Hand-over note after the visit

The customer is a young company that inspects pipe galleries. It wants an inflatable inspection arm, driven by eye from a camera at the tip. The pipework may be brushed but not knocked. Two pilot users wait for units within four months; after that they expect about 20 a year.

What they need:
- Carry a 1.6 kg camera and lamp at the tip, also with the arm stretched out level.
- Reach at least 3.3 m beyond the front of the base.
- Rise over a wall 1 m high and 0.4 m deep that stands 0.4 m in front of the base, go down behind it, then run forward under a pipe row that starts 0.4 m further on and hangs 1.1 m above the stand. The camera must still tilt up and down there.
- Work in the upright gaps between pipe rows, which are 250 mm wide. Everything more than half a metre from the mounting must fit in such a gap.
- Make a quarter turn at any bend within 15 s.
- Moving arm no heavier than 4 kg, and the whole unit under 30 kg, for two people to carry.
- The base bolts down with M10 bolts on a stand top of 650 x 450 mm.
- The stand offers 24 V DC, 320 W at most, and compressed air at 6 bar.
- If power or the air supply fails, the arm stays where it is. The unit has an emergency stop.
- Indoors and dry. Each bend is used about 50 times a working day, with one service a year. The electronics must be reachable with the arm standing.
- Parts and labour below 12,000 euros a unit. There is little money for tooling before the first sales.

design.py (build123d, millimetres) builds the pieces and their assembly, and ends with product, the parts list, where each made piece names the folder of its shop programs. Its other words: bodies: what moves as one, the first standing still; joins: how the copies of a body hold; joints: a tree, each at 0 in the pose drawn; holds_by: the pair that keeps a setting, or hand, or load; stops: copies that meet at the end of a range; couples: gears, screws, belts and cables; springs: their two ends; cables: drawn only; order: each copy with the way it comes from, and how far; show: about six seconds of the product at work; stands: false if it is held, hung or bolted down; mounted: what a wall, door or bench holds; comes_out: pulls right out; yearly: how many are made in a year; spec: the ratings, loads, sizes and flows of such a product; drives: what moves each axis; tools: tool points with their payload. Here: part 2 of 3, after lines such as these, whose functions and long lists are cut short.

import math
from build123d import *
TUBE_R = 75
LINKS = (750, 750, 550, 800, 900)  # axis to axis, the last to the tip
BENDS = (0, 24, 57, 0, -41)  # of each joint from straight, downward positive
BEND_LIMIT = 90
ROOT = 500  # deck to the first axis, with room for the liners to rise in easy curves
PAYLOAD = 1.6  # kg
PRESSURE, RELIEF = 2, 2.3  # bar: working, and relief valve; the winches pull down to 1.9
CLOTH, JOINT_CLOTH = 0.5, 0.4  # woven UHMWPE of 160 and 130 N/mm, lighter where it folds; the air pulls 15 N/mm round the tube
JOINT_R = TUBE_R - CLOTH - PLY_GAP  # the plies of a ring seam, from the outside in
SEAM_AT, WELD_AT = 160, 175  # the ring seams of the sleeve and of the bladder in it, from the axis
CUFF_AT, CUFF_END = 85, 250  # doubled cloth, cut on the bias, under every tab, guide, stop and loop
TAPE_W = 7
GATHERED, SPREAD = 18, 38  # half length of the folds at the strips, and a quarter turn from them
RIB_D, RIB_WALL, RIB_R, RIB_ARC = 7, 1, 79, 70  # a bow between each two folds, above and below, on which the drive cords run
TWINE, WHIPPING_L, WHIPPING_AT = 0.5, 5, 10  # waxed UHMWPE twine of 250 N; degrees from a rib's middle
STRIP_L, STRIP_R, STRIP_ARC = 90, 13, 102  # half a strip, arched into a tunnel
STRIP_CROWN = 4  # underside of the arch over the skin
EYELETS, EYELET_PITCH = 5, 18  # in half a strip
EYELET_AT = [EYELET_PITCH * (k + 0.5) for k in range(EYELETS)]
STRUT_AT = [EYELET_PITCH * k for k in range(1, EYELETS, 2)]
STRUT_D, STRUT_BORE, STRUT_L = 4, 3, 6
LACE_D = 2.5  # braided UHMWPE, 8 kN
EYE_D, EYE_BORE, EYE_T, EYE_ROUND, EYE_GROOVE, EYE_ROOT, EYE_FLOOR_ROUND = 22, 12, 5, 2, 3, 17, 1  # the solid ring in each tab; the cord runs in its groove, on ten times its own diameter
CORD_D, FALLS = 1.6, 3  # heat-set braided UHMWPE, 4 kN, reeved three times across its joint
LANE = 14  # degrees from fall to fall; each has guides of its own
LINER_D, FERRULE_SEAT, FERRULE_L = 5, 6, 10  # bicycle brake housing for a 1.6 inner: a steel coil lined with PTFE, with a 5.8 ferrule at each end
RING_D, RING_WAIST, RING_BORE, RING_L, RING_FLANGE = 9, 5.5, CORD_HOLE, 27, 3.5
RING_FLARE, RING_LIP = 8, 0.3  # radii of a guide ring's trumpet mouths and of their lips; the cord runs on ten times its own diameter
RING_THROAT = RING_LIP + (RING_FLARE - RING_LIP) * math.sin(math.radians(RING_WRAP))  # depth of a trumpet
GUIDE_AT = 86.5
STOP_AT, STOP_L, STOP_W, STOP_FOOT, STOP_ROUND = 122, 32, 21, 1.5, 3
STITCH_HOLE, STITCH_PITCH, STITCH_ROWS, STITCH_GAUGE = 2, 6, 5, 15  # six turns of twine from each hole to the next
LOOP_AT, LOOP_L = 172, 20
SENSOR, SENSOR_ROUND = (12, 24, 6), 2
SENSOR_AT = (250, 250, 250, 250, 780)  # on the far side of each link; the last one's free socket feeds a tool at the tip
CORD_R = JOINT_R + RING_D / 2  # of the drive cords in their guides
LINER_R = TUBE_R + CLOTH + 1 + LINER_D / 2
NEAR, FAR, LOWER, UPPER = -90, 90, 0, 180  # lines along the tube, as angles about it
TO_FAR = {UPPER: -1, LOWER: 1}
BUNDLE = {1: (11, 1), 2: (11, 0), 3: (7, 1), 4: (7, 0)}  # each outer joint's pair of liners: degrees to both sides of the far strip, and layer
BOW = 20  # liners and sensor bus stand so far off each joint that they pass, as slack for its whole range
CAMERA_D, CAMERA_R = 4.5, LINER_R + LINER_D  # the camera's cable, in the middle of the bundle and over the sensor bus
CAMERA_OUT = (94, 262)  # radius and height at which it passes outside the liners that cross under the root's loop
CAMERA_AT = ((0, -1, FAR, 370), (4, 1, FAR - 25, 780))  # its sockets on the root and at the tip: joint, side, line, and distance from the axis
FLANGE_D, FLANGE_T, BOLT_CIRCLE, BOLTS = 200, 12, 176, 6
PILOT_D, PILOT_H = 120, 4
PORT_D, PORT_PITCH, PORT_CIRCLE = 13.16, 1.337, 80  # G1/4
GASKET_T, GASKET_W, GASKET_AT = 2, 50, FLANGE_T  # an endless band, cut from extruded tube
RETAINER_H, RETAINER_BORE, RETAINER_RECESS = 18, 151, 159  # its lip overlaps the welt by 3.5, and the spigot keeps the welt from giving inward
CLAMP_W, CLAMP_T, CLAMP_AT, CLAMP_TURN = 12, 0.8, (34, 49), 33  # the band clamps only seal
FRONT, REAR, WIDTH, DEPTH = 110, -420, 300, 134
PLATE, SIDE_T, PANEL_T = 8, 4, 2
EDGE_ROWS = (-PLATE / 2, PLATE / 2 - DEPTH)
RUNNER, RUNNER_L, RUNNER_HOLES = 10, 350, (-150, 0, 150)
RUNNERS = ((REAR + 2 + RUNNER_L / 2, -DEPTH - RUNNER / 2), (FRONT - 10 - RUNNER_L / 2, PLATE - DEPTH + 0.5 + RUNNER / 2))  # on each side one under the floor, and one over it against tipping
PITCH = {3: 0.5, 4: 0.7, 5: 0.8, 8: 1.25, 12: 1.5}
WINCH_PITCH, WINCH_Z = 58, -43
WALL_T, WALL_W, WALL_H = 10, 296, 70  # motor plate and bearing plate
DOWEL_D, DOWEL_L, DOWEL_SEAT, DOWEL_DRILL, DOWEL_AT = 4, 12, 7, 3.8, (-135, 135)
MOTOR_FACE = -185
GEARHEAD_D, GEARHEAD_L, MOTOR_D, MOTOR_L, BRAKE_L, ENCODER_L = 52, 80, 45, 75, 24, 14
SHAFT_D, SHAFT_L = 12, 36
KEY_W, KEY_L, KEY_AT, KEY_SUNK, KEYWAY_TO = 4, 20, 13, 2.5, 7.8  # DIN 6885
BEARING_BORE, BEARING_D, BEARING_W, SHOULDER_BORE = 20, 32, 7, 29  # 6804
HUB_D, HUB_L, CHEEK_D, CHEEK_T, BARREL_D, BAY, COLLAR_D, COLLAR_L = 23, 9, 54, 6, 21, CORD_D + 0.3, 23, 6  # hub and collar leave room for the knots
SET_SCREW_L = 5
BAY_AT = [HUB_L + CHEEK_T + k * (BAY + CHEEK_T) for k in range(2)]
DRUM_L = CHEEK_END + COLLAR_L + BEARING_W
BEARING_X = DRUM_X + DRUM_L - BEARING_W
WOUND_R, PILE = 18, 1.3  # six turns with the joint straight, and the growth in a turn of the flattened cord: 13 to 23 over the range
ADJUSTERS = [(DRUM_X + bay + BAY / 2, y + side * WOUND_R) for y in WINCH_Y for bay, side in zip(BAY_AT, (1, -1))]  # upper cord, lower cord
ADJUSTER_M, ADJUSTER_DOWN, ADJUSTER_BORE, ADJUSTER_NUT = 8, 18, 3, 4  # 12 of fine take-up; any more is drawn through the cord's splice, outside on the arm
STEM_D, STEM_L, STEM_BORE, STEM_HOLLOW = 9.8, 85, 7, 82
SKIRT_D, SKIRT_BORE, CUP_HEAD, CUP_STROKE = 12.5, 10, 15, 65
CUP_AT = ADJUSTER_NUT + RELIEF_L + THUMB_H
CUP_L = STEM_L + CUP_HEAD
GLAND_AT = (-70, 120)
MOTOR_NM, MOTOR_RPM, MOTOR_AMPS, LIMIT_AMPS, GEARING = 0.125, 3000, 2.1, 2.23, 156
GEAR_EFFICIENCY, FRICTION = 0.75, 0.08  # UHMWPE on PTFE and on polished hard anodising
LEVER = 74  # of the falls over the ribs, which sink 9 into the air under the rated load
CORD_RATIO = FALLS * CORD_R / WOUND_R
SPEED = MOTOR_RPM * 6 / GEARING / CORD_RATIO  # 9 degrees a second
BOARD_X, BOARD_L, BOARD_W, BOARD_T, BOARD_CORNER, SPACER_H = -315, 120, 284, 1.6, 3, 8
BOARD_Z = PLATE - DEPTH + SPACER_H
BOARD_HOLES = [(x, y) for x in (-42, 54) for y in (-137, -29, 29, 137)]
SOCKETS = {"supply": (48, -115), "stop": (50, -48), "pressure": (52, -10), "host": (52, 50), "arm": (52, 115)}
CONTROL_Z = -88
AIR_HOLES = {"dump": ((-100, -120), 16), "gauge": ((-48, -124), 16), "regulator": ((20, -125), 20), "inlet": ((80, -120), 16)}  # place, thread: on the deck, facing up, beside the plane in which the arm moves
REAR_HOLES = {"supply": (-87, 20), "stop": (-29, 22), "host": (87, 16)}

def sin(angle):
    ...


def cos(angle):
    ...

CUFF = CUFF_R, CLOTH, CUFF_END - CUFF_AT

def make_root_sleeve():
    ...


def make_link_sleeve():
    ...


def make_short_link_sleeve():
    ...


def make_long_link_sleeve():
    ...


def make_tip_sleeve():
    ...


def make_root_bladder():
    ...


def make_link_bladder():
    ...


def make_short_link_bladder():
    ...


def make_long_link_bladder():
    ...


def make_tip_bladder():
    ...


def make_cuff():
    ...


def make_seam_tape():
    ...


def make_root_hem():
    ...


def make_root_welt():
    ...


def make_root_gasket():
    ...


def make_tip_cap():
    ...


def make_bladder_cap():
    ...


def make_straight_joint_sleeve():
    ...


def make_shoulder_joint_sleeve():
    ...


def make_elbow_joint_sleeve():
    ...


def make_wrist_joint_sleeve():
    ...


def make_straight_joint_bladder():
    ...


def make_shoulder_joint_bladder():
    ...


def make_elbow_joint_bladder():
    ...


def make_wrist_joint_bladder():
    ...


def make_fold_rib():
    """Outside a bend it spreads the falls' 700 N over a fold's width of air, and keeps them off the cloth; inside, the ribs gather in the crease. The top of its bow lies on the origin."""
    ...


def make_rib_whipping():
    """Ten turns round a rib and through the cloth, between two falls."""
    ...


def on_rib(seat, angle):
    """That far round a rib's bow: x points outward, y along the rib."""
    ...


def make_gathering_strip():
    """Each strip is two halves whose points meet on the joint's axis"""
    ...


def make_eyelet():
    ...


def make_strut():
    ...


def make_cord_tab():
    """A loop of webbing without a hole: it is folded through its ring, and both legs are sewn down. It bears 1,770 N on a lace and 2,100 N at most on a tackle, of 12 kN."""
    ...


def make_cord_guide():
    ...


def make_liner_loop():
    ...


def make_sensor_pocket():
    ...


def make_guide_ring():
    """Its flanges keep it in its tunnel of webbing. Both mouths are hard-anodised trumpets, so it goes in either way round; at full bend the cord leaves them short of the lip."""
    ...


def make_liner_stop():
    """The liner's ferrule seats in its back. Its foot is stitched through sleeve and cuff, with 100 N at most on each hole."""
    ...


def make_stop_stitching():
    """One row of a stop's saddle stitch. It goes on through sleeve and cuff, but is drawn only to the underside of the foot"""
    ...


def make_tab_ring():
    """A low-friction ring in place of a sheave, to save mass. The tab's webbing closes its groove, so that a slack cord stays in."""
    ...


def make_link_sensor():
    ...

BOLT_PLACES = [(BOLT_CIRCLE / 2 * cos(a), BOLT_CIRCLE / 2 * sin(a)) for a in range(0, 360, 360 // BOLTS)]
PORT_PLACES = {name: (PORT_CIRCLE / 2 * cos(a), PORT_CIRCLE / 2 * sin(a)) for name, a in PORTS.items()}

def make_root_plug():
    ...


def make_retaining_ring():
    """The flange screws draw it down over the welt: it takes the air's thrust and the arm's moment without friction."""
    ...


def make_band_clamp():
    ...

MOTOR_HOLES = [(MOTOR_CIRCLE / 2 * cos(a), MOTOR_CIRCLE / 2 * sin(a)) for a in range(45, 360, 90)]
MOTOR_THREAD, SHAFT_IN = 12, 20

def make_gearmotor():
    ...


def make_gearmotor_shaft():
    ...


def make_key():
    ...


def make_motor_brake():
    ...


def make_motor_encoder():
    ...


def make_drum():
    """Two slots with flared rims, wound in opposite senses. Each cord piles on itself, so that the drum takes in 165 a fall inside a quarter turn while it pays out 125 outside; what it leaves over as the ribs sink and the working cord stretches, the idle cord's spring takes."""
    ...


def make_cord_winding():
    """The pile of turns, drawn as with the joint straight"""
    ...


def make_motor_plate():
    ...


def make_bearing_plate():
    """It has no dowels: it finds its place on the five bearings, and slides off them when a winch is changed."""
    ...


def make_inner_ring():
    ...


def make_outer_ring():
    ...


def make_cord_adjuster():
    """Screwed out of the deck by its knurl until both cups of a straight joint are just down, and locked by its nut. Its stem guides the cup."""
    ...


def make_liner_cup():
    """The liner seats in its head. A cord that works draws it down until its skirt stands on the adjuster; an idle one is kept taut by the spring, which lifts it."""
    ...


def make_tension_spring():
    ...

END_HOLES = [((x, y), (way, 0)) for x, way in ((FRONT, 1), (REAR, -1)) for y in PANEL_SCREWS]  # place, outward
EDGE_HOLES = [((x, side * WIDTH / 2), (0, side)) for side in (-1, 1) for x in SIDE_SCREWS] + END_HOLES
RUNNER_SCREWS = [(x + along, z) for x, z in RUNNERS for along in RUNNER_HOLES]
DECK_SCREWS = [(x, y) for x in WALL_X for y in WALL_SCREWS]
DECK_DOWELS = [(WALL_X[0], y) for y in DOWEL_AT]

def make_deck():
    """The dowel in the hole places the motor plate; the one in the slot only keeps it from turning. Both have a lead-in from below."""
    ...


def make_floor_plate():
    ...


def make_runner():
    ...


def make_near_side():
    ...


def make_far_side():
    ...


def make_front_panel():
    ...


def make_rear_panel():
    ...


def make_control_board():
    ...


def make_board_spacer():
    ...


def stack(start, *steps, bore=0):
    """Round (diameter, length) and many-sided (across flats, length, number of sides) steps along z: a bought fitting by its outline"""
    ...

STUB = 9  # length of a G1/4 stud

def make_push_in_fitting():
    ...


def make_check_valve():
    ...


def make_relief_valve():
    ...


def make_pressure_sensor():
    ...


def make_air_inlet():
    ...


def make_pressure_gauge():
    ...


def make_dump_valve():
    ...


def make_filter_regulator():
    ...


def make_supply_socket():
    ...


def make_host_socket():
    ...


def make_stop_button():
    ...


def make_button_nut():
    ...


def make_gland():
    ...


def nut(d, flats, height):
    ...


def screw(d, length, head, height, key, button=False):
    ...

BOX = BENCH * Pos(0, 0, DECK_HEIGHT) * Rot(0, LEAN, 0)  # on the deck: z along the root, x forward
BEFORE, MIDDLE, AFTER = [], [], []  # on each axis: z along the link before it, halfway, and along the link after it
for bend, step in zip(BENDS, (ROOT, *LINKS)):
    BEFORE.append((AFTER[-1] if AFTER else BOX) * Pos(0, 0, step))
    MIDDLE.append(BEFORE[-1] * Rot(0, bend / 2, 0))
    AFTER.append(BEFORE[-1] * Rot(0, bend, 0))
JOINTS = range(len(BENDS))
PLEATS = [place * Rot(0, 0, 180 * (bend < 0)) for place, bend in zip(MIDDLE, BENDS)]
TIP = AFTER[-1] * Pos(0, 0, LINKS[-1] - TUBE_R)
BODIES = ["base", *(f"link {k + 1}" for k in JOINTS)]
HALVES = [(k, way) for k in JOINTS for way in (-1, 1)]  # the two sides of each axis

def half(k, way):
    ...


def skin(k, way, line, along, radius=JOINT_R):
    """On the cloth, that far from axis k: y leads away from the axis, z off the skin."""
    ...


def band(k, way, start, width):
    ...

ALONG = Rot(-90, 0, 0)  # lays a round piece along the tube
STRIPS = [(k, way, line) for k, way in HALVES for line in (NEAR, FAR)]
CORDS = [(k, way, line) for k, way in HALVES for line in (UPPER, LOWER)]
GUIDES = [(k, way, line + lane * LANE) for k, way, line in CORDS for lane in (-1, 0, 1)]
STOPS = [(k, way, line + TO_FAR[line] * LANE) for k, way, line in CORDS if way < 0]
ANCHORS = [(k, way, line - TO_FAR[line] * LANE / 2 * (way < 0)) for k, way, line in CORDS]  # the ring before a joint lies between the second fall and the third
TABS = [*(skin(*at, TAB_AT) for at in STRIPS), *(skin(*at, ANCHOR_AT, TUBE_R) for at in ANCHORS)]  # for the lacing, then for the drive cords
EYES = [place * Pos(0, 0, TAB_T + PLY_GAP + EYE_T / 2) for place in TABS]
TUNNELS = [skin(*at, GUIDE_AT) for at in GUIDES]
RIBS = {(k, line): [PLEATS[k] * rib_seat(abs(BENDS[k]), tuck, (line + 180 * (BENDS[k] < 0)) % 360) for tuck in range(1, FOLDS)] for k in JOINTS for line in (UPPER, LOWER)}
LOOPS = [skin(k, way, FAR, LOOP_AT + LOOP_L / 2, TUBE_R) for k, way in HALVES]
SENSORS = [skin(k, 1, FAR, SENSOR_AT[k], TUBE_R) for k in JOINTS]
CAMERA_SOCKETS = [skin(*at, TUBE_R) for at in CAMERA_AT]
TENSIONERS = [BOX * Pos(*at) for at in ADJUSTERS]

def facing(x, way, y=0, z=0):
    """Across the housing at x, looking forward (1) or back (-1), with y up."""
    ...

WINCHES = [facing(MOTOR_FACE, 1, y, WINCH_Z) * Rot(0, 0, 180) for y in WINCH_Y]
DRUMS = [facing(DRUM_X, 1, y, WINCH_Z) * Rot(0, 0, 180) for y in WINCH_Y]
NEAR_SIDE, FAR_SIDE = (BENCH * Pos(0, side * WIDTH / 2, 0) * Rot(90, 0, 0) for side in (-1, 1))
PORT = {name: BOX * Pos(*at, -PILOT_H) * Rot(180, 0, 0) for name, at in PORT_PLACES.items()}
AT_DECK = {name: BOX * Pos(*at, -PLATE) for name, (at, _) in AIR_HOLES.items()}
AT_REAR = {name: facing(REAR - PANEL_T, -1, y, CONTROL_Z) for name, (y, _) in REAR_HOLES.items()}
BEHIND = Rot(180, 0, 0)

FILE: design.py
HOUSING_SCREWS = [*((*at, EDGE_ROWS[0], out, "deck") for at, out in EDGE_HOLES), *((*at, EDGE_ROWS[1], out, "floor") for at, out in END_HOLES),
                  *((x, side * WIDTH / 2, z, (0, side), "runner") for side in (-1, 1) for x, z in RUNNER_SCREWS)]  # place, outward, what it goes into
BOARD = BOX * Pos(BOARD_X, 0, BOARD_Z)

if __name__ == "__main__":
    link_sleeve_750, link_bladder_750 = make_link_sleeve(), make_link_bladder()
    straight_sleeve, straight_bladder = make_straight_joint_sleeve(), make_straight_joint_bladder()
    cuff, seam_tape, strip, eyelet, strut, tab = make_cuff(), make_seam_tape(), make_gathering_strip(), make_eyelet(), make_strut(), make_cord_tab()
    guide, ring, loop, sensor, clamp = make_cord_guide(), make_guide_ring(), make_liner_loop(), make_link_sensor(), make_band_clamp()
    tab_ring, stop, pocket, rib = make_tab_ring(), make_liner_stop(), make_sensor_pocket(), make_fold_rib()
    whipping, stitching = make_rib_whipping(), make_stop_stitching()
    gearmotor, shaft, brake, encoder, key = make_gearmotor(), make_gearmotor_shaft(), make_motor_brake(), make_motor_encoder(), make_key()
    drum, winding, inner_ring, outer_ring = make_drum(), make_cord_winding(), make_inner_ring(), make_outer_ring()
    adjuster, cup, spring = make_cord_adjuster(), make_liner_cup(), make_tension_spring()
    runner, spacer, push_in = make_runner(), make_board_spacer(), make_push_in_fitting()
    m3, m4, m5, m8 = screw(3, 16, 5.7, 1.65, 2, True), screw(4, 12, 7.6, 2.2, 2.5, True), screw(5, 20, 8.5, 5, 4), screw(8, 40, 13, 8, 6)
    set_screw, dowel = stack(-SET_SCREW_L, (4, SET_SCREW_L)), stack(0, (DOWEL_D, DOWEL_L))
    nut_8, nut_16, nut_20 = nut(ADJUSTER_M, 13, ADJUSTER_NUT), nut(16, 24, 8), nut(20, 30, 10)
    assembly = Compound(children=[
        BOX * Pos(0, 0, GASKET_AT) * make_root_sleeve(),  # Root sleeve
        *[AFTER[k] * Pos(0, 0, SEAM_AT) * link_sleeve_750 for k in (0, 1)],  # Link sleeve
        AFTER[2] * Pos(0, 0, SEAM_AT) * make_short_link_sleeve(),  # Short link sleeve
        AFTER[3] * Pos(0, 0, SEAM_AT) * make_long_link_sleeve(),  # Long link sleeve
        AFTER[4] * Pos(0, 0, SEAM_AT) * make_tip_sleeve(),  # Tip sleeve
        TIP * make_tip_cap(),  # Tip cap
        *[PLEATS[k] * straight_sleeve for k in (0, 3)],  # Straight joint sleeve
        PLEATS[1] * make_shoulder_joint_sleeve(),  # Shoulder joint sleeve
        PLEATS[2] * make_elbow_joint_sleeve(),  # Elbow joint sleeve
        PLEATS[4] * make_wrist_joint_sleeve(),  # Wrist joint sleeve
        BOX * Pos(0, 0, GASKET_AT) * make_root_bladder(),  # Root bladder
        *[AFTER[k] * Pos(0, 0, WELD_AT) * link_bladder_750 for k in (0, 1)],  # Link bladder
        AFTER[2] * Pos(0, 0, WELD_AT) * make_short_link_bladder(),  # Short link bladder
        AFTER[3] * Pos(0, 0, WELD_AT) * make_long_link_bladder(),  # Long link bladder
        AFTER[4] * Pos(0, 0, WELD_AT) * make_tip_bladder(),  # Tip bladder
        TIP * make_bladder_cap(),  # Bladder cap
        *[PLEATS[k] * straight_bladder for k in (0, 3)],  # Straight joint bladder
        PLEATS[1] * make_shoulder_joint_bladder(),  # Shoulder joint bladder
        PLEATS[2] * make_elbow_joint_bladder(),  # Elbow joint bladder
        PLEATS[4] * make_wrist_joint_bladder(),  # Wrist joint bladder
        *[band(k, way, CUFF_AT, CUFF[2]) * cuff for k, way in HALVES],  # Cuff
        *[band(k, way, SEAM_AT, TAPE_W) * seam_tape for k, way in HALVES],  # Seam tape
        TIP * Pos(0, 0, -TAPE_W) * seam_tape,  # Seam tape
        *[place * rib for seats in RIBS.values() for place in seats],  # Fold rib
        *[on_rib(place, side * WHIPPING_AT) * ALONG * Pos(0, 0, -WHIPPING_L / 2) * whipping for seats in RIBS.values() for place in seats for side in (-1, 1)],  # Rib whipping
        *[skin(*at, 0) * strip for at in STRIPS],  # Gathering strip
        *[skin(*at, y) * Pos(0, 0, STRIP_CROWN + CLOTH) * eyelet for at in STRIPS for y in EYELET_AT],  # Eyelet
        *[skin(*at, y - STRUT_L / 2) * Pos(0, 0, STRIP_CROWN - STRUT_D / 2) * ALONG * strut for at in STRIPS for y in STRUT_AT],  # Strut
        *[place * tab for place in TABS],  # Cord tab
        *[place * tab_ring for place in EYES],  # Tab ring
        *[place * Pos(0, RING_L / 2) * guide for place in TUNNELS],  # Cord guide
        *[place * Pos(0, 0, RING_D / 2) * ALONG * ring for place in TUNNELS],  # Guide ring
        *[skin(*at, STOP_AT) * stop for at in STOPS],  # Liner stop
        *[skin(*at, STOP_AT) * Pos(side * STITCH_GAUGE / 2, 0) * stitching for at in STOPS for side in (-1, 1)],  # Stop stitching
        *[place * loop for place in LOOPS],  # Liner loop
        *[place * sensor for place in SENSORS],  # Link sensor
        *[place * sensor for place in CAMERA_SOCKETS],  # Camera socket
        *[place * pocket for place in (*SENSORS, *CAMERA_SOCKETS)],  # Sensor pocket
        BOX * make_root_plug(),  # Root plug
        BOX * Pos(0, 0, GASKET_AT) * make_root_gasket(),  # Root gasket
        BOX * Pos(0, 0, GASKET_AT) * make_root_hem(),  # Root hem
        BOX * Pos(0, 0, GASKET_AT) * make_root_welt(),  # Root welt
        BOX * Pos(0, 0, FLANGE_T) * make_retaining_ring(),  # Retaining ring
        *[BOX * Rot(0, 0, CLAMP_TURN) * Pos(0, 0, z) * clamp for z in CLAMP_AT],  # Band clamp
        *[BOX * Pos(*at, FLANGE_T + RETAINER_H) * m8 for at in BOLT_PLACES],  # Flange screw
        BOX * Pos(0, 0, -PLATE) * make_deck(),  # Deck
        BOX * Pos(0, 0, -DEPTH) * make_floor_plate(),  # Floor plate
        NEAR_SIDE * make_near_side(),  # Near side
        FAR_SIDE * make_far_side(),  # Far side
        facing(FRONT, 1) * make_front_panel(),  # Front panel
        facing(REAR - PANEL_T, 1) * make_rear_panel(),  # Rear panel
        *[BOX * Pos(x, side * (WIDTH - RUNNER) / 2, z) * runner for side in (-1, 1) for x, z in RUNNERS],  # Runner
        *[BOX * Plane((x + a * PANEL_T, y + b * SIDE_T, z), z_dir=(a, b, 0)).location * m4 for x, y, z, (a, b), _ in HOUSING_SCREWS],  # Housing screw
        facing(MOTOR_FACE + WALL_T, -1, 0, WINCH_Z) * make_motor_plate(),  # Motor plate
        facing(BEARING_X + WALL_T, -1, 0, WINCH_Z) * make_bearing_plate(),  # Bearing plate
        *[BOX * Pos(*at, -PLATE - DOWEL_L / 2) * dowel for at in DECK_DOWELS],  # Dowel
        *[BOX * Pos(*at) * m5 for at in DECK_SCREWS],  # Deck screw
        *[place * gearmotor for place in WINCHES],  # Gearmotor
        *[place * shaft for place in WINCHES],  # Gearmotor shaft
        *[place * Pos(0, 0, -GEARHEAD_L - MOTOR_L) * brake for place in WINCHES],  # Motor brake
        *[place * Pos(0, 0, -GEARHEAD_L - MOTOR_L - BRAKE_L) * encoder for place in WINCHES],  # Motor encoder
        *[place * Pos(*at, WALL_T) * m5 for place in WINCHES for at in MOTOR_HOLES],  # Motor screw
        *[place * Pos(SHAFT_D / 2 - KEY_SUNK, 0, KEY_AT + KEY_L / 2) * key for place in WINCHES],  # Key
        *[place * drum for place in DRUMS],  # Drum
        *[place * Pos(0, SHAFT_D / 2 + SET_SCREW_L, HUB_L / 2) * ALONG * set_screw for place in DRUMS],  # Set screw
        *[place * Pos(0, 0, z) * winding for place in DRUMS for z in BAY_AT],  # Cord winding
        *[place * Pos(0, 0, DRUM_L - BEARING_W) * inner_ring for place in DRUMS],  # Bearing inner ring
        *[place * Pos(0, 0, DRUM_L - BEARING_W) * outer_ring for place in DRUMS],  # Bearing outer ring
        *[place * adjuster for place in TENSIONERS],  # Cord adjuster
        *[place * nut_8 for place in TENSIONERS],  # Adjuster nut
        *[place * Pos(0, 0, CUP_AT) * spring for place in TENSIONERS],  # Tension spring
        *[place * Pos(0, 0, CUP_AT) * cup for place in TENSIONERS],  # Liner cup
        BOX * Pos(*GLAND_AT) * make_gland(),  # Cable gland
        BOARD * make_control_board(),  # Control board
        *[BOARD * Pos(*at, -SPACER_H) * spacer for at in BOARD_HOLES],  # Board spacer
        *[BOARD * Pos(*at, BOARD_T) * m3 for at in BOARD_HOLES],  # Board screw
        *[PORT[name] * push_in for name in ("gauge", "dump")],  # Push-in fitting
        PORT["inlet"] * make_check_valve(),  # Check valve
        PORT["relief"] * make_relief_valve(),  # Relief valve
        PORT["sensor"] * make_pressure_sensor(),  # Pressure sensor
        AT_DECK["inlet"] * make_air_inlet(),  # Air inlet
        AT_DECK["regulator"] * make_filter_regulator(),  # Filter regulator
        AT_DECK["gauge"] * make_pressure_gauge(),  # Pressure gauge
        AT_DECK["dump"] * make_dump_valve(),  # Dump valve
        AT_REAR["supply"] * make_supply_socket(),  # Supply socket
        AT_REAR["host"] * make_host_socket(),  # Host socket
        AT_REAR["stop"] * make_stop_button(),  # Stop button
        AT_REAR["stop"] * Pos(0, 0, -PANEL_T) * BEHIND * make_button_nut(),  # Button nut
        *[place * nut_16 for place in (AT_DECK["inlet"] * BEHIND, AT_DECK["gauge"] * BEHIND, AT_DECK["dump"] * Pos(0, 0, PLATE), AT_REAR["host"] * Pos(0, 0, -PANEL_T) * BEHIND)],  # Panel nut M16
        *[place * nut_20 for place in (AT_DECK["regulator"] * Pos(0, 0, PLATE), AT_REAR["supply"] * Pos(0, 0, -PANEL_T) * BEHIND)],  # Panel nut M20
    ])


# ---------------------------------------------------------------- cords, hoses and cables
def spot(place, *at):
    return [round(v, 3) for v in (place * Pos(*at)).position]


def heading(place, *way):
    return [round(v, 4) for v in ((place * Pos(*way)).position - place.position).normalized()]


def point(body, place, at, way):
    return [body, spot(place, *at), heading(place, *way)]


def in_base(*stations):
    return [point("base", BOX, at, way) for at, way in stations]


def on_tube(body, place, line, along, radius=LINER_R, rising=0):
    return point(body, place * Rot(0, 0, line), (radius, 0, along), (rising, 0, 1))


def winding_path(body, place, start, end, steps=6, closing=1, easing=0):
    """From one place (radius, line, height) to another, both left and reached along the tube. closing draws it in to the tube sooner; easing widens its first and last bends."""
    def at(t):
        turned = t * t * (3 - 2 * t)
        radius, line, height = (a + (b - a) * share for a, b, share in zip(start, end, (1 - (1 - turned) ** closing, turned, t + easing * (t - turned))))
        return Vector(radius * cos(line), radius * sin(line), height)
    return [point(body, place, tuple(at(k / steps)), tuple(at(k / steps + 0.001) - at(k / steps - 0.001))) for k in range(1, steps + 1)]


def up_the_root(x, y, z, end):
    """From a fitting on the deck, close round the back of the root, to a place (radius, line, height) on the tube."""
    line = math.degrees(math.atan2(y, x)) % 360
    return winding_path("base", BOX, (math.hypot(x, y), line, z), end, closing=2, easing=abs(end[1] - line) / 360)


def past_joint(k, line, radius):
    """Through the loops before and after a joint, and between them in a free bow over its far strip. It ends at the second loop's outer edge."""
    def side(way):
        stations = ((SPREAD, 0.9, 0.6), (LOOP_AT / 2, 0.5, 1), (LOOP_AT, 0, 0))  # along, part of the bow's height, part of its steepest slope
        return [on_tube(BODIES[k + (way > 0)], half(k, way), line, way * along, radius + BOW * high, -way * steep * BOW * math.pi / 2 / LOOP_AT) for along, high, steep in stations][::way]
    return [*side(-1), *side(1), on_tube(BODIES[k + 1], AFTER[k], line, LOOP_AT + LOOP_L, radius)]


def liner_path(k, line):
    """From its cup to its stop before joint k. The liner bears its cord's pull, so that the joints it passes don't; the one that leaves next lies outermost in the bundle."""
    n, lane, mouth, loop = 2 * k + (line == LOWER), line + TO_FAR[line] * LANE, SEAM_AT + TAPE_W, LOOP_AT + LOOP_L
    path = [point(f"cup {n + 1}", TENSIONERS[n], (0, 0, CUP_AT + CUP_L - depth), (0, 0, 1)) for depth in (FERRULE_L, 0)]
    if k:
        slot, radius = FAR - TO_FAR[line] * BUNDLE[k][0], LINER_R + BUNDLE[k][1] * LINER_D
        path += up_the_root(*ADJUSTERS[n], CUP_AT + CUP_L, (radius, slot, ROOT - loop))
        path += [station for passed in range(k) for station in past_joint(passed, slot, radius)]
        path += winding_path(BODIES[k], AFTER[k - 1], (radius, slot, loop), (CORD_R, lane, LINKS[k - 1] - mouth))
    else:
        path += up_the_root(*ADJUSTERS[n], CUP_AT + CUP_L, (CORD_R, lane, ROOT - mouth))
    return path + [on_tube(BODIES[k], BEFORE[k], lane, FERRULE_L - STOP_AT - STOP_L, CORD_R)]


def off_trumpet(k, side, line):
    """Inside a bend, where a fall leaves the trumpet of its guide, having turned by half the bend."""
    radius, wrap = RING_FLARE + RING_BORE / 2, BENDS[k] / 2
    at = (CORD_R * cos(line) + math.copysign(radius * (1 - cos(wrap)), wrap), CORD_R * sin(line), side * (GUIDE_AT + RING_THROAT - radius * sin(abs(wrap))))
    return point(BODIES[k + (side > 0)], half(k, side), at, (-side * sin(wrap), 0, cos(wrap)))


def fall_path(k, line, lane, way):
    """One fall across joint k, outward (1) or back (-1), through its two guides: over the ribs outside a bend, straight from trumpet to trumpet inside it."""
    turn = TO_FAR[line] * lane * LANE
    before, after = ([on_tube(BODIES[k + (side > 0)], half(k, side), line + turn, side * along, CORD_R) for along in (GUIDE_AT + RING_THROAT, GUIDE_AT + RING_L)[::side]] for side in (-1, 1))
    over = [spot(on_rib(seat, turn), (RIB_D + CORD_D) / 2, 0, 0) for seat in RIBS[k, line]]
    line_of = [Vector(at) for at in (before[-1][1], *over, after[0][1])]
    crest = [[BODIES[k], at, list((b - a).normalized())] for at, a, b in zip(over, line_of, line_of[2:])]
    if BENDS[k] * cos(line) > 0:
        crest = [off_trumpet(k, side, line + turn) for side in (-1, 1)]
    return [[body, at, [round(way * v, 4) for v in ahead]] for body, at, ahead in (*before, *crest, *after)][::way]


def round_eye(body, place, side, diameter, more=0):
    """Half a turn in a ring's groove, behind it, entered on that side; an eye splice wraps so many degrees more at each end."""
    radius = (EYE_ROOT + diameter) / 2
    return [point(body, place, (side * radius * cos(a), radius * sin(a), 0), (-side * sin(a), cos(a), 0)) for a in range(-more, 181 + more, 45)]


def cord_path(k, line):
    """From the drum through the liner and across the joint, round the ring after it, back, round the ring before it, and across again. It ends at the rim of the first ring, in a splice that can be drawn shorter by hand."""
    n = 2 * k + (line == LOWER)
    near, far = (EYES[len(STRIPS) + CORDS.index((k, way, line))] for way in (-1, 1))
    return [point(f"winch {k + 1}", TENSIONERS[n], (0, 0, WINCH_Z), (0, 0, 1)), point("base", TENSIONERS[n], (0, 0, -ADJUSTER_DOWN), (0, 0, 1)), *liner_path(k, line),
            *fall_path(k, line, 1, 1), *round_eye(BODIES[k + 1], far, TO_FAR[line], CORD_D), *fall_path(k, line, -1, -1), *round_eye(BODIES[k], near, TO_FAR[line], CORD_D),
            *fall_path(k, line, 0, 1), point(BODIES[k + 1], far, (0, -(EYE_D + CORD_D) / 2, 0), (0, 1, 0))]


def lace_path(k, line):
    """From ring to ring, over and under the strip, with an eye spliced round each; it carries half of the air's end thrust, 1,770 N."""
    def side(way):
        body, place = BODIES[k + (way > 0)], skin(k, way, line, 0)
        under, through = STRIP_CROWN - STRUT_D / 2, STRIP_CROWN + CLOTH / 2
        path = []
        for n, y in enumerate(EYELET_AT):
            path.append(point(body, place, (0, y, through), (0, 1, 0.8 if n % 2 else -0.8)))
            if n % 2 == 0 and y < EYELET_AT[-1]:
                path.append(point(body, place, (0, y + EYELET_PITCH / 2, under), (0, 1, 0)))
        into, out_of = (point(body, place, (0, STRIP_L, STRIP_CROWN - LACE_D / 2), (1, ahead, ahead / 3)) for ahead in (1, -1))
        path += [into, *round_eye(body, EYES[STRIPS.index((k, way, line))], 1, LACE_D, 45), out_of]
        return [[body, at, [way * v for v in ahead]] for body, at, ahead in path][::way]
    return side(-1) + side(1)


def service_loop(y, way):
    """An S of slack under the winches, laid forward (1) or back (-1) from the board's side at y: the drawer comes out 250 before it is taut."""
    back, fore, z, r = BOARD_X + 100, BOARD_X + 200, CONTROL_Z - 4, 15
    stations = [(back - r, y, 1, 0), (fore, y, 1, 0), (fore + r, y - r, 0, -1), (fore, y - 2 * r, -1, 0), (back, y - 2 * r, -1, 0), (back - r, y - 3 * r, 0, -1), (back, y - 4 * r, 1, 0), (fore, y - 4 * r, 1, 0)]
    return [((x, across, z), (way * a, way * b, 0)) for x, across, a, b in stations][::way]


def sensor_path(k):
    """The sensor bus, from the board or the sensor before to the sensor on link k + 1. It crosses each joint on the axis."""
    radius = TUBE_R + SENSOR[2] / 2
    if k:
        start = [on_tube(BODIES[k], AFTER[k - 1], FAR, SENSOR_AT[k - 1] + SENSOR[1] / 2, radius)]
    else:
        x, y = GLAND_AT
        start = [socket(SOCKETS["arm"]), *in_base(*service_loop(SOCKETS["arm"][1], 1), ((x, y - 30, CONTROL_Z), (0, 1, 0.3)), ((x, y, CONTROL_Z + 40), (0, 0, 1)), ((x, y, 24), (0, 0, 1))),
                 *up_the_root(x, y, 24, (radius, FAR, ROOT - LOOP_AT - LOOP_L))]
    return start + past_joint(k, FAR, radius) + [on_tube(BODIES[k + 1], AFTER[k], FAR, SENSOR_AT[k] - SENSOR[1] / 2, radius)]


def camera_path():
    """From the socket on the root, through the middle of every loop, to the socket at the tip."""
    radius, end = TUBE_R + SENSOR[2] / 2, SENSOR[1] / 2
    (_, _, root_line, root_at), (_, _, tip_line, tip_at) = CAMERA_AT
    return [on_tube("base", BEFORE[0], root_line, end - root_at, radius), on_tube("base", BOX, FAR, CAMERA_OUT[1], CAMERA_OUT[0]),
            on_tube("base", BOX, FAR, ROOT - LOOP_AT - LOOP_L, CAMERA_R), *(station for k in JOINTS for station in past_joint(k, FAR, CAMERA_R)),
            *winding_path(BODIES[-1], AFTER[-1], (CAMERA_R, FAR, LOOP_AT + LOOP_L), (radius, tip_line, tip_at - end))]


def socket(at, way=1, height=10):
    return point("base", BOARD, (*at, BOARD_T + height), (0, 0, way))


def motor_lead(at, side, drop, r=14, slack=90):
    """From the back of a motor, round under it, forward and back in a hairpin, to its socket on the board: the drawer comes out 250 before it is taut."""
    back, y, z = MOTOR_FACE - GEARHEAD_L - MOTOR_L - BRAKE_L - ENCODER_L, at[1] + side * 2 * r, WINCH_Z - drop - 2 * r
    return [*in_base(((back, y, z + 2 * r), (-1, 0, 0)), ((back - r, y, z + r), (0, 0, -1)), ((back, y, z), (1, 0, 0)), ((back + slack, y, z), (1, 0, 0)), ((back + slack + r, y - side * r, z), (0, -side, 0)),
                     ((back + slack, at[1], z), (-1, 0, 0)), ((BOARD_X + at[0] + 2 * r, at[1], z), (-1, 0, 0))), socket(at, -1)]


def panel_lead(name, depth, shift=0):
    (x, y), start = SOCKETS[name], REAR_HOLES[name][0]
    return [*in_base(((REAR - PANEL_T + depth, start + shift, CONTROL_Z), (1, 0, 0)), ((BOARD_X - 30, start + shift, CONTROL_Z + 8), (1, 0, 0)), ((BOARD_X + x - 22, y + shift, CONTROL_Z + 8), (1, 0, 0))), socket((x, y + shift), -1, 14)]


def hose(name, length, control, depth):
    """From a port of the plug, down and up again, to the underside of a control."""
    start, end = Vector(PORT_PLACES[name]), Vector(AIR_HOLES[control][0])
    low = min(-PILOT_H - length, -PLATE - depth) - 40
    return in_base(((start.X, start.Y, -PILOT_H - length), (0, 0, -1)), (tuple((start + end) / 2 + Vector(0, 0, low)), tuple(end - start)), ((end.X, end.Y, -PLATE - depth), (0, 0, 1)))


def cable(d, finish, through):
    return {"d": d, "finish": finish, "through": through}


# ---------------------------------------------------------------- what the drives give
def liner_efficiency(k, line):
    """By all the turns of the liner, with every joint that it passes at the end of its range."""
    ways = [Vector(ahead) for _, _, ahead in liner_path(k, line)]
    turns = sum(a.get_angle(b) for a, b in zip(ways, ways[1:])) + sum(BEND_LIMIT - abs(bend) for bend in BENDS[:k])
    return math.exp(-FRICTION * math.radians(turns))


def joint_torque(efficiency, bend):
    """N m at the motor's rated current, from the cord outside a bend: its pile has shrunk, and each fall rubs on the ribs and in a ring."""
    pile = math.sqrt(WOUND_R ** 2 - PILE * FALLS * CORD_R * bend / 180)
    ribs, ring = (math.exp(-FRICTION * math.radians(wrap)) for wrap in (bend, 180))
    return MOTOR_NM * GEARING * GEAR_EFFICIENCY * efficiency * math.sqrt(ribs) * sum((ribs * ring) ** fall for fall in range(FALLS)) * LEVER / pile


# The tube wrinkles at pi p r^3 / 2 = 133 N m (126 at the least pressure) and folds at 208 (198). Stretched level, the rated load, the camera's cable and the arm's own 3.3 kg, with liners and air, put 111 N m on the root.
# The first joint then needs 133 N m with its folds, its idle cord and its start, and has 139 on the shrunken pile; the second needs 86 and has 96.
# On the smallest pile the current limit gives 1,190 N at the drum, and 2,100 N or 158 N m across a joint: the air's thrust of 3,360 N at the least pressure keeps the laces taut.
RATED = [joint_torque(min(liner_efficiency(k, line) for line in (UPPER, LOWER)), 0) for k in JOINTS]  # least with the joint straight
PEAK = [torque * LIMIT_AMPS / MOTOR_AMPS for torque in RATED]


# ---------------------------------------------------------------- copies by joint and link
def copies(name, count, first=1):
    return [f"{name}-{n}" for n in range(first, first + count)]


def nth(name, k, each=1):
    """The copies of a piece that belong to the k-th place."""
    return copies(name, each, k * each + 1)


def along_arm(kind):
    return [f"Root {kind}-1", *copies(f"Link {kind}", 2), f"Short link {kind}-1", f"Long link {kind}-1", f"Tip {kind}-1"]


def at_joints(kind):
    return [f"Straight joint {kind}-1", f"Shoulder joint {kind}-1", f"Elbow joint {kind}-1", f"Straight joint {kind}-2", f"Wrist joint {kind}-1"]


SLEEVES, BLADDERS, JOINT_SLEEVES, JOINT_BLADDERS = along_arm("sleeve"), along_arm("bladder"), at_joints("sleeve"), at_joints("bladder")
BLADDER_BODIES = ["base", *(f"bladder {k + 1}" for k in JOINTS)]  # the bladder is one welded bag that lies unsewn in the sleeve; its "bladder fold" hinges are no further axes
bodies = {name: [] for name in (*BODIES, *BLADDER_BODIES[1:])}
joins = []


def stitched(name, k, way, on_link=False):
    """The stitches go through the joint's sleeve or the link's, and on through the cuff that backs both."""
    return [[name, cloth, "sew"] for cloth in ([SLEEVES[k + (way > 0)]] if on_link else [JOINT_SLEEVES[k], f"Cuff-{HALVES.index((k, way)) + 1}"])]


for k in range(len(BODIES)):
    bodies[BODIES[k]] += [SLEEVES[k], *JOINT_SLEEVES[k:k + 1]]
    bodies[BLADDER_BODIES[k]] += [BLADDERS[k], *JOINT_BLADDERS[k:k + 1]]
TIP_TAPE = f"Seam tape-{len(HALVES) + 1}"
bodies[BODIES[-1]] += ["Tip cap-1", TIP_TAPE]
bodies[BLADDER_BODIES[-1]].append("Bladder cap-1")
joins += [["Tip cap-1", SLEEVES[-1], "sew"], [TIP_TAPE, SLEEVES[-1], "sew"], ["Bladder cap-1", BLADDERS[-1], "weld"]]  # the bladder's seams are radio-frequency welds, which close the gap drawn between its plies

for n, (k, way) in enumerate(HALVES):
    link = k + (way > 0)
    bodies[BODIES[link]] += [f"Cuff-{n + 1}", f"Seam tape-{n + 1}"]
    joins += [[JOINT_SLEEVES[k], SLEEVES[link], "sew"], [f"Cuff-{n + 1}", JOINT_SLEEVES[k], "sew"], [f"Cuff-{n + 1}", SLEEVES[link], "sew"], [f"Seam tape-{n + 1}", SLEEVES[link], "sew"], [JOINT_BLADDERS[k], BLADDERS[link], "weld"]]

for n, (k, way, line) in enumerate(STRIPS):
    name, eyelets, struts = f"Gathering strip-{n + 1}", nth("Eyelet", n, EYELETS), nth("Strut", n, len(STRUT_AT))
    bodies[BODIES[k + (way > 0)]] += [name, *eyelets, *struts]  # the struts are threaded on the lacing
    joins += [*stitched(name, k, way), *([e, name, "crimp"] for e in eyelets)]

for n, (k, way, line) in enumerate((*STRIPS, *ANCHORS)):
    name, link = f"Cord tab-{n + 1}", k + (way > 0)
    bodies[BODIES[link]] += [name, f"Tab ring-{n + 1}"]
    joins += [*stitched(name, k, way, n >= len(STRIPS)), [f"Tab ring-{n + 1}", name, "tie"]]  # the webbing is wound round the ring's rim and sewn shut

for n, (k, way, line) in enumerate(GUIDES):
    name = f"Cord guide-{n + 1}"
    bodies[BODIES[k + (way > 0)]] += [name, f"Guide ring-{n + 1}"]
    joins += [*stitched(name, k, way), [f"Guide ring-{n + 1}", name, "tie"]]  # no twine: the webbing itself is sewn tight round the waist

for n, (k, way, line) in enumerate(STOPS):
    bodies[BODIES[k]] += [f"Liner stop-{n + 1}", *nth("Stop stitching", n, 2)]
    bodies[f"cup {n + 1}"] = [f"Liner cup-{n + 1}"]
    joins += [join for row in nth("Stop stitching", n, 2) for join in ([row, f"Liner stop-{n + 1}", "tie"], *stitched(row, k, way))]

RIB_LINES = [at for at, seats in RIBS.items() for _ in seats]

for n, (k, line) in enumerate(RIB_LINES):
    bodies[BODIES[k]] += [f"Fold rib-{n + 1}", *nth("Rib whipping", n, 2)]
    joins += [join for name in nth("Rib whipping", n, 2) for join in ([name, f"Fold rib-{n + 1}", "tie"], [name, JOINT_SLEEVES[k], "sew"])]

for n, (k, way) in enumerate(HALVES):
    bodies[BODIES[k + (way > 0)]].append(f"Liner loop-{n + 1}")
    joins += stitched(f"Liner loop-{n + 1}", k, way, True)

for k in JOINTS:
    n = k + 1
    bodies[BODIES[n]] += [f"Link sensor-{n}", f"Sensor pocket-{n}"]
    bodies[f"winch {n}"] = [f"Gearmotor shaft-{n}", f"Key-{n}", f"Drum-{n}", f"Set screw-{n}", f"Bearing inner ring-{n}", *nth("Cord winding", k, 2)]
    joins += [[f"Sensor pocket-{n}", SLEEVES[n], "sew"], [f"Link sensor-{n}", f"Sensor pocket-{n}", "clamp"]]  # the webbing is sewn tight over it, since no glue holds on UHMWPE
    joins += [[f"Bearing inner ring-{n}", f"Drum-{n}", "press"], *([w, f"Drum-{n}", "linked"] for w in nth("Cord winding", k, 2))]

for n, (k, way, _, _) in enumerate(CAMERA_AT):
    name, link = f"Sensor pocket-{len(SENSORS) + n + 1}", k + (way > 0)
    bodies[BODIES[link]] += [f"Camera socket-{n + 1}", name]
    joins += [[name, SLEEVES[link], "sew"], [f"Camera socket-{n + 1}", name, "clamp"]]

joins += [[f"Dowel-{n + 1}", "Motor plate-1", "press"] for n in range(len(DECK_DOWELS))]
joins += [[c, "Root sleeve-1", "clamp"] for c in copies("Band clamp", 2)] + [[name, "Root sleeve-1", "sew"] for name in ("Root hem-1", "Root welt-1")]
joins.append(["Root bladder-1", "Root gasket-1", "clamp"])  # under the two band clamps; the sleeve is held by its welt, which is shut in between flange and retaining ring
joins.append(["Root gasket-1", "Root plug-1", "press"])  # stretched over the bead, which keeps it in place, then squeezed 15% by the band clamps


# ---------------------------------------------------------------- order of assembly
def put(names, place, *way, travel=40):
    return {"put": [names] if isinstance(names, str) else names, "from": heading(place, *way), "travel": travel}


def edge_screws(outward, into):
    return put([f"Housing screw-{n + 1}" for n, screwed in enumerate(HOUSING_SCREWS) if screwed[3:] == (outward, into)], BOX, *outward, 0)


def tab_steps(n):
    return [{"group": f"tab {n + 1}", "steps": [{"put": [f"Tab ring-{n + 1}"]}, {"put": [f"Cord tab-{n + 1}"], "in_place": "threaded"}]}, put(f"@tab {n + 1}", TABS[n], 0, 0, 1)]


def joint_steps(k):
    """A joint sleeve gets its cuffs, strips, tabs, guides, stops and ribs before it joins the links."""
    steps = [{"put": [JOINT_SLEEVES[k]]}, *(put(f"Cuff-{n + 1}", half(k, way), 0, 0, way, travel=200) for n, (j, way) in enumerate(HALVES) if j == k)]
    for n, at in enumerate(STRIPS):
        if at[0] == k:
            place, name = skin(*at, 0), f"strip {n + 1}"
            steps += [{"group": name, "steps": [{"put": [f"Gathering strip-{n + 1}"]}, put(nth("Eyelet", n, EYELETS), place, 0, 0, 1), put(nth("Strut", n, len(STRUT_AT)), place, 0, 0, -1)]},
                      put(f"@{name}", place, 0, 0, 1), *tab_steps(n)]
    for n, (j, line) in enumerate(RIB_LINES):
        if j == k:
            steps += [put(f"Fold rib-{n + 1}", MIDDLE[k], cos(line), 0, 0, travel=20), {"put": nth("Rib whipping", n, 2), "in_place": "tied"}]
    steps += [put(f"{name}-{n + 1}", TUNNELS[n], 0, 0, 1) for n, at in enumerate(GUIDES) if at[0] == k for name in ("Guide ring", "Cord guide")]
    for n, at in enumerate(STOPS):
        if at[0] == k:
            steps += [put(f"Liner stop-{n + 1}", skin(*at, 0), 0, 0, 1), {"put": nth("Stop stitching", n, 2), "in_place": "tied"}]
    return steps


def side_steps(name, side):
    return [{"put": [name]}, put(nth("Runner", int(side > 0), len(RUNNERS)), BOX, 0, -side, 0), edge_screws((0, side), "runner")]


# The motor screws and set screws go in with medium thread locker. Each drum stands on its hub while its bearing is pressed on, so that no force goes through the gearhead.
winch_steps = [{"put": ["Motor plate-1"]}]
for k in JOINTS:
    n = k + 1
    winch_steps += [put([f"Gearmotor-{n}", f"Gearmotor shaft-{n}", f"Motor brake-{n}", f"Motor encoder-{n}"], BOX, -1, 0, 0, travel=60),
                    put(nth("Motor screw", k, 4), BOX, 1, 0, 0), put(f"Key-{n}", WINCHES[k], 1, 0, 0, travel=10),
                    {"group": f"drum and bearing {n}", "steps": [{"put": [f"Drum-{n}"]}, put([f"Bearing inner ring-{n}", f"Bearing outer ring-{n}"], BOX, 1, 0, 0)]},
                    put(f"@drum and bearing {n}", BOX, 1, 0, 0, travel=60), put(f"Set screw-{n}", DRUMS[k], 0, 1, 0),
                    {"put": nth("Cord winding", k, 2), "in_place": "wound"}]
winch_steps += [put("Bearing plate-1", BOX, 1, 0, 0), put(copies("Dowel", len(DECK_DOWELS)), BOX, 0, 0, 1)]

plug_steps = [{"put": ["Root plug-1"]}, *(put(name, BOX, 0, 0, -1) for name in (copies("Push-in fitting", 2), "Check valve-1", "Relief valve-1", "Pressure sensor-1")),
              put("Root gasket-1", BOX, 0, 0, 1, travel=80)]
adjuster_steps = [step for n in range(1, len(ADJUSTERS) + 1) for step in (
    {"group": f"adjuster {n}", "steps": [{"put": [f"Cord adjuster-{n}"]}, put(f"Adjuster nut-{n}", BOX, 0, 0, -1)]}, put(f"@adjuster {n}", BOX, 0, 0, 1))]
air_steps = [put(["Air inlet-1", "Pressure gauge-1"], BOX, 0, 0, 1), put(copies("Panel nut M16", 2), BOX, 0, 0, -1),
             put(["Filter regulator-1", "Dump valve-1"], BOX, 0, 0, -1, travel=60), put(["Panel nut M20-1", "Panel nut M16-3"], BOX, 0, 0, 1)]
deck_steps = [{"put": ["Deck-1"]}, *air_steps, {"group": "winches", "steps": winch_steps}, put("@winches", BOX, 0, 0, -1), put(copies("Deck screw", len(DECK_SCREWS)), BOX, 0, 0, 1),
              *adjuster_steps, *(put(copies(name, len(ADJUSTERS)), BOX, 0, 0, 1, travel=CUP_L) for name in ("Tension spring", "Liner cup")), put("Cable gland-1", BOX, 0, 0, 1)]
rear_steps = [{"put": ["Rear panel-1"]}, put(["Supply socket-1", "Stop button-1", "Host socket-1"], BOX, -1, 0, 0), put(["Panel nut M20-2", "Button nut-1", "Panel nut M16-4"], BOX, 1, 0, 0)]

# Tapes, tabs, guides and welt are sewn on while each panel lies open, and the soft root is then folded through clamps and retaining ring; here they meet a closed tube
sleeve_steps = [{"put": ["Root sleeve-1"]}, put("Root hem-1", BOX, 0, 0, -1, travel=60), put(copies("Band clamp", 2), BOX, 0, 0, -1, travel=60),
                put("Retaining ring-1", BOX, 0, 0, -1), put("Root welt-1", BOX, 0, 0, -1), put("Seam tape-1", BOX, 0, 0, 1)]
bladder_steps = [{"put": ["Root bladder-1"]}]
for k in JOINTS:
    sleeve_steps += [{"group": f"joint {k + 1}", "steps": joint_steps(k)}, put(f"@joint {k + 1}", BEFORE[k], 0, 0, 1, travel=120),
                     {"group": f"link {k + 1}", "steps": [{"put": [SLEEVES[k + 1]]}, *(put(f"Seam tape-{2 * k + n}", AFTER[k], 0, 0, way) for n, way in ((2, -1), (3, 1)))]},
                     put(f"@link {k + 1}", AFTER[k], 0, 0, 1, travel=120), *(put(f"{name}-{k + 1}", SENSORS[k], 0, 0, 1) for name in ("Link sensor", "Sensor pocket"))]
    bladder_steps += [put(JOINT_BLADDERS[k], BEFORE[k], 0, 0, 1, travel=200), put(BLADDERS[k + 1], AFTER[k], 0, 0, 1, travel=200)]
sleeve_steps += [step for n in range(len(STRIPS), len(TABS)) for step in tab_steps(n)] + [put(f"Liner loop-{n + 1}", place, 0, 0, 1) for n, place in enumerate(LOOPS)]
sleeve_steps += [put(name, place, 0, 0, 1) for n, place in enumerate(CAMERA_SOCKETS) for name in (f"Camera socket-{n + 1}", f"Sensor pocket-{len(SENSORS) + n + 1}")]
sleeve_steps.append(put("Tip cap-1", TIP, 0, 0, 1))
bladder_steps.append(put("Bladder cap-1", TIP, 0, 0, 1))

# Floor, board and rear panel are a drawer on runners, with 0.5 of play a side. With six screws out it slides back, the arm left standing; at 200 the fuse and every plug lie open from above.
drawer_steps = [{"put": ["Floor plate-1"]}, *(put(name, BOX, 0, 0, 1) for name in (copies("Board spacer", len(BOARD_HOLES)), "Control board-1", copies("Board screw", len(BOARD_HOLES)))),
                {"group": "electric panel", "steps": rear_steps}, put("@electric panel", BOX, -1, 0, 0), edge_screws((-1, 0), "floor")]
arm_steps = [*sleeve_steps, {"group": "bladder", "steps": bladder_steps}, {"put": ["@bladder"], "in_place": "threaded"}, {"group": "plug", "steps": plug_steps}, put("@plug", BOX, 0, 0, -1, travel=80)]

# The hoses are pushed in through the open front, whose panel goes on last.
order = [*side_steps("Near side-1", -1), {"group": "deck", "steps": deck_steps}, put("@deck", BOX, 0, 1, 0), edge_screws((0, -1), "deck"),
         {"group": "far side", "steps": side_steps("Far side-1", 1)}, put("@far side", BOX, 0, 1, 0), edge_screws((0, 1), "deck"),
         {"group": "arm", "steps": arm_steps}, put("@arm", BOX, 0, 0, 1, travel=80), put(copies("Flange screw", BOLTS), BOX, 0, 0, 1, travel=120),
         {"group": "drawer", "steps": drawer_steps}, put("@drawer", BOX, -1, 0, 0, travel=FRONT - REAR), edge_screws((-1, 0), "deck"),
         put("Front panel-1", BOX, 1, 0, 0), edge_screws((1, 0), "deck"), edge_screws((1, 0), "floor")]


# ---------------------------------------------------------------- product
def made(name, material, finish, **more):
    return {name: {"folder": name.lower().replace(" ", "_"), "material": material, "finish": finish, **more}}


def bought(name, what, finish, material, grams, *threads):
    return {name: {"bought": what, "finish": finish, "material": material, "grams": grams, **({"threads": list(threads)} if threads else {})}}


def thread(male, d, pitch, start, end):
    return {"male": male, "d": d, "pitch": pitch, "from": list(start), "to": list(end)}


def stud(d, pitch, low, high):
    return thread(True, d, pitch, (0, 0, high), (0, 0, low))


def pose(*bends):
    """Joint values for bends counted from straight."""
    return {f"J{k + 1}": bend - BENDS[k] for k, bend in enumerate(bends)}


G14 = stud(PORT_D, PORT_PITCH, -STUB, 0)
ADJUSTER_THREAD = stud(ADJUSTER_M, PITCH[ADJUSTER_M], -ADJUSTER_DOWN, ADJUSTER_NUT)
GEARMOTOR = f"DC motor 24 V 40 W with gearhead {GEARING}:1, rated 30 N m, power-off brake and encoder"
ALUMINIUM, SHEET = "aluminium 6061-T6", "aluminium 5052-H32"
WHITE, PALE, GREY, DARK = "#e9eaf0 fabric", "#d9dbe4 fabric", "#b4b6c0 fabric", "#4a4c55 fabric"

pieces = {}
for name in dict.fromkeys(c.rpartition("-")[0] for c in (*SLEEVES, *JOINT_SLEEVES, "Tip cap-1", "Cuff-1", "Root hem-1", "Root welt-1", "Cord tab-1", "Liner loop-1", "Sensor pocket-1")):
    pieces |= made(name, "fabric", WHITE)  # woven UHMWPE
for name in dict.fromkeys(c.rpartition("-")[0] for c in (*BLADDERS, *JOINT_BLADDERS, "Bladder cap-1")):
    pieces |= made(name, "fabric", PALE)  # weldable polyurethane film
pieces |= {
    **made("Seam tape", "fabric", GREY), **made("Cord guide", "fabric", PALE), **made("Gathering strip", "fabric", DARK),
    **made("Strut", "acetal (POM)", "white plastic"), **made("Guide ring", ALUMINIUM, "aluminium"), **made("Liner stop", ALUMINIUM, "aluminium"), **made("Root gasket", "rubber EPDM", "black rubber"),
    **made("Tab ring", ALUMINIUM, "aluminium"), **made("Fold rib", "aluminium 7075-T6", "aluminium"),
    **made("Cord adjuster", "brass C360", "brass", threads=[ADJUSTER_THREAD]), **made("Liner cup", ALUMINIUM, "aluminium"), **made("Tension spring", "spring steel", "zinc steel"),
    **made("Retaining ring", ALUMINIUM, "black anodised aluminium"), **made("Runner", ALUMINIUM, "aluminium"),
    **made("Root plug", ALUMINIUM, "black anodised aluminium"), **made("Drum", ALUMINIUM, "aluminium"),
    **made("Motor plate", ALUMINIUM, "aluminium"), **made("Bearing plate", ALUMINIUM, "aluminium"),
    **made("Deck", ALUMINIUM, "black anodised aluminium"), **made("Floor plate", ALUMINIUM, "black anodised aluminium"),
    **made("Near side", SHEET, "dark grey paint"), **made("Far side", SHEET, "dark grey paint"),
    **made("Front panel", SHEET, "dark grey paint"), **made("Rear panel", SHEET, "dark grey paint"),
    **made("Control board", "FR4", "green"),
    **bought("Eyelet", "brass eyelet 4 mm, black", "blackened steel", "brass C260", 0.15),
    **bought("Link sensor", "potted inertial sensor 5 V, RS-485 in and out", "white plastic", "ABS", 3),
    **bought("Camera socket", "flat moulded cable socket 8-pole, 12 x 24 x 6", "black plastic", "ABS", 3),
    **bought("Band clamp", "worm-drive hose clamp 140-160 x 12", "stainless steel", "stainless steel 304", 55),
    **bought("Gearmotor", GEARMOTOR, "black paint", "steel", 1280, *(thread(False, 5, 0.8, (*at, 0), (*at, -MOTOR_THREAD)) for at in MOTOR_HOLES)),
    **bought("Gearmotor shaft", GEARMOTOR, "steel", "steel", 60),
    **bought("Motor brake", GEARMOTOR, "zinc steel", "steel", 130),
    **bought("Motor encoder", GEARMOTOR, "black plastic", "ABS", 25),
    **bought("Key", "parallel key DIN 6885 A 4x4x20", "steel", "steel C45", 2.4),
    **bought("Cord winding", f"braided UHMWPE cord {CORD_D} mm, six turns", WHITE, "fabric", 0.8),
    **bought("Rib whipping", f"waxed UHMWPE twine {TWINE} mm, ten turns", WHITE, "fabric", 0.05),
    **bought("Stop stitching", f"waxed UHMWPE twine {TWINE} mm, one row of stitches", WHITE, "fabric", 0.1),
    **bought("Board spacer", "nylon spacer 6 x 3.2 x 8", "white plastic", "PA6", 0.2),
    **bought("Push-in fitting", "push-in fitting G1/4 with its seal, 8 mm tube", "nickel", "brass C360", 18, G14),
    **bought("Check valve", "check valve G1/4, push-in 8 mm", "nickel", "brass C360", 38, G14),
    **bought("Relief valve", f"relief valve G1/4, set to {RELIEF} bar", "brass", "brass C360", 40, G14),
    **bought("Pressure sensor", "pressure sensor G1/4, 0 to 4 bar, 5 V", "stainless steel", "stainless steel 304", 55, G14),
    **bought("Air inlet", "bulkhead coupling plug M16, push-in 8 mm", "nickel", "brass C360", 42, stud(16, 1.5, -12, PLATE)),
    **bought("Pressure gauge", "panel pressure gauge 40 mm, 0 to 4 bar", "chrome", "steel", 70, stud(16, 1.5, -12, PLATE)),
    **bought("Dump valve", "panel vent valve, by hand, push-in 8 mm", "nickel", "brass C360", 85, stud(16, 1.5, 0, PLATE + 10)),
    **bought("Filter regulator", "miniature filter regulator 0.2 to 4 bar, panel mount", "black plastic", "PA6-GF30", 120, stud(20, 1.5, 0, PLATE + 12)),
    **bought("Supply socket", "panel socket 2-pole 24 V 25 A, keyed", "black plastic", "PA6", 15, stud(20, 1.5, -14 - PANEL_T, 0)),
    **bought("Host socket", "panel socket M12 4-pole, A-coded", "nickel", "brass C360", 20, stud(16, 1.5, -14 - PANEL_T, 0)),
    **bought("Stop button", "emergency stop switch 22 mm, normally closed, 24 V 3 A", "red plastic", "PA6", 35, stud(22, 1, -14, 0)),
    **bought("Button nut", "ring nut M22x1", "black plastic", "PA6", 2, thread(False, 22, 1, (0, 0, 0), (0, 0, 6))),
    **{name: {"bought": what} for name, what in {
        "Flange screw": "ISO4762 M8x40", "Deck screw": "ISO4762 M5x20", "Motor screw": "ISO4762 M5x20", "Housing screw": "ISO7380 M4x12", "Board screw": "ISO7380 M3x16",
        "Set screw": "ISO4026 M4x5", "Dowel": "ISO2338 4x12", "Adjuster nut": "ISO4035 M8", "Panel nut M16": "ISO4035 M16x1.5", "Panel nut M20": "ISO4035 M20x1.5",
        "Bearing inner ring": "BEARING 6804", "Bearing outer ring": "BEARING 6804", "Cable gland": "GLAND M12"}.items()},
}


def hinge(name, chain, k, flexes):
    return {"name": name, "type": "hinge", "on": chain[k], "moves": chain[k + 1], "at": spot(BEFORE[k], 0, 0, 0), "axis": heading(BOX, 0, 1, 0),
            "range": [-BEND_LIMIT - BENDS[k], BEND_LIMIT - BENDS[k]], "flexes": flexes[k]}


product = {
    "name": "Inflatable inspection arm",
    "yearly": 20,
    "pieces": pieces,
    "bodies": bodies,
    "joins": joins,
    # A joint has no pin: it folds about the middles of its two laced strips, and is taken as a hinge there
    "joints": [*(hinge(f"J{k + 1}", BODIES, k, JOINT_SLEEVES) for k in JOINTS),
               *(hinge(f"bladder fold {k + 1}", BLADDER_BODIES, k, JOINT_BLADDERS) for k in JOINTS),
               *({"name": f"drum {k + 1}", "type": "hinge", "on": "base", "moves": f"winch {k + 1}", "at": spot(DRUMS[k], 0, 0, 0), "axis": heading(BOX, 1, 0, 0)} for k in JOINTS),
               # A cup is drawn down, as its cord holds it; with the cord unreeved it lifts off its stem
               *({"name": f"tensioner {n + 1}", "type": "slide", "on": "base", "moves": f"cup {n + 1}", "at": spot(place, 0, 0, CUP_AT), "axis": heading(BOX, 0, 0, 1),
                  "range": [0, CUP_STROKE], "comes_out": True, "holds_by": "load"} for n, place in enumerate(TENSIONERS))],
    "stops": [{"joint": f"tensioner {n + 1}", "at": 0, "between": [f"Liner cup-{n + 1}", f"Cord adjuster-{n + 1}"]} for n in range(len(TENSIONERS))],
    "springs": [{"copy": f"Tension spring-{n + 1}", "from": ["base", spot(place, 0, 0, CUP_AT)], "to": [f"cup {n + 1}", spot(place, 0, 0, CUP_AT + STEM_L)]} for n, place in enumerate(TENSIONERS)],
    # The ratio of a drum counts three falls and the mean pile of cord. Air alone presses the bladder into the sleeve, which carries it along
    "couples": [*({"follows": f"drum {k + 1}", "drive": f"J{k + 1}", "ratio": round(CORD_RATIO, 3), "cable": True} for k in JOINTS),
                *({"follows": f"bladder fold {k + 1}", "drive": f"J{k + 1}", "ratio": 1, "between": [BLADDERS[k + 1], f"Cuff-{2 * k + 2}"]} for k in JOINTS)],
    "drives": [{"joint": f"J{k + 1}", "by": [f"Gearmotor-{k + 1}", f"Gearmotor shaft-{k + 1}"], "rated": round(RATED[k]), "peak": round(PEAK[k]), "speed": round(SPEED), "brake": True} for k in JOINTS],
    "tools": [{"on": "Tip cap-1", "at": spot(TIP, 0, 0, JOINT_R), "payload_kg": PAYLOAD}],  # the tip is bare: a camera or probe brings its own strap, and plugs into the camera socket or the last link sensor
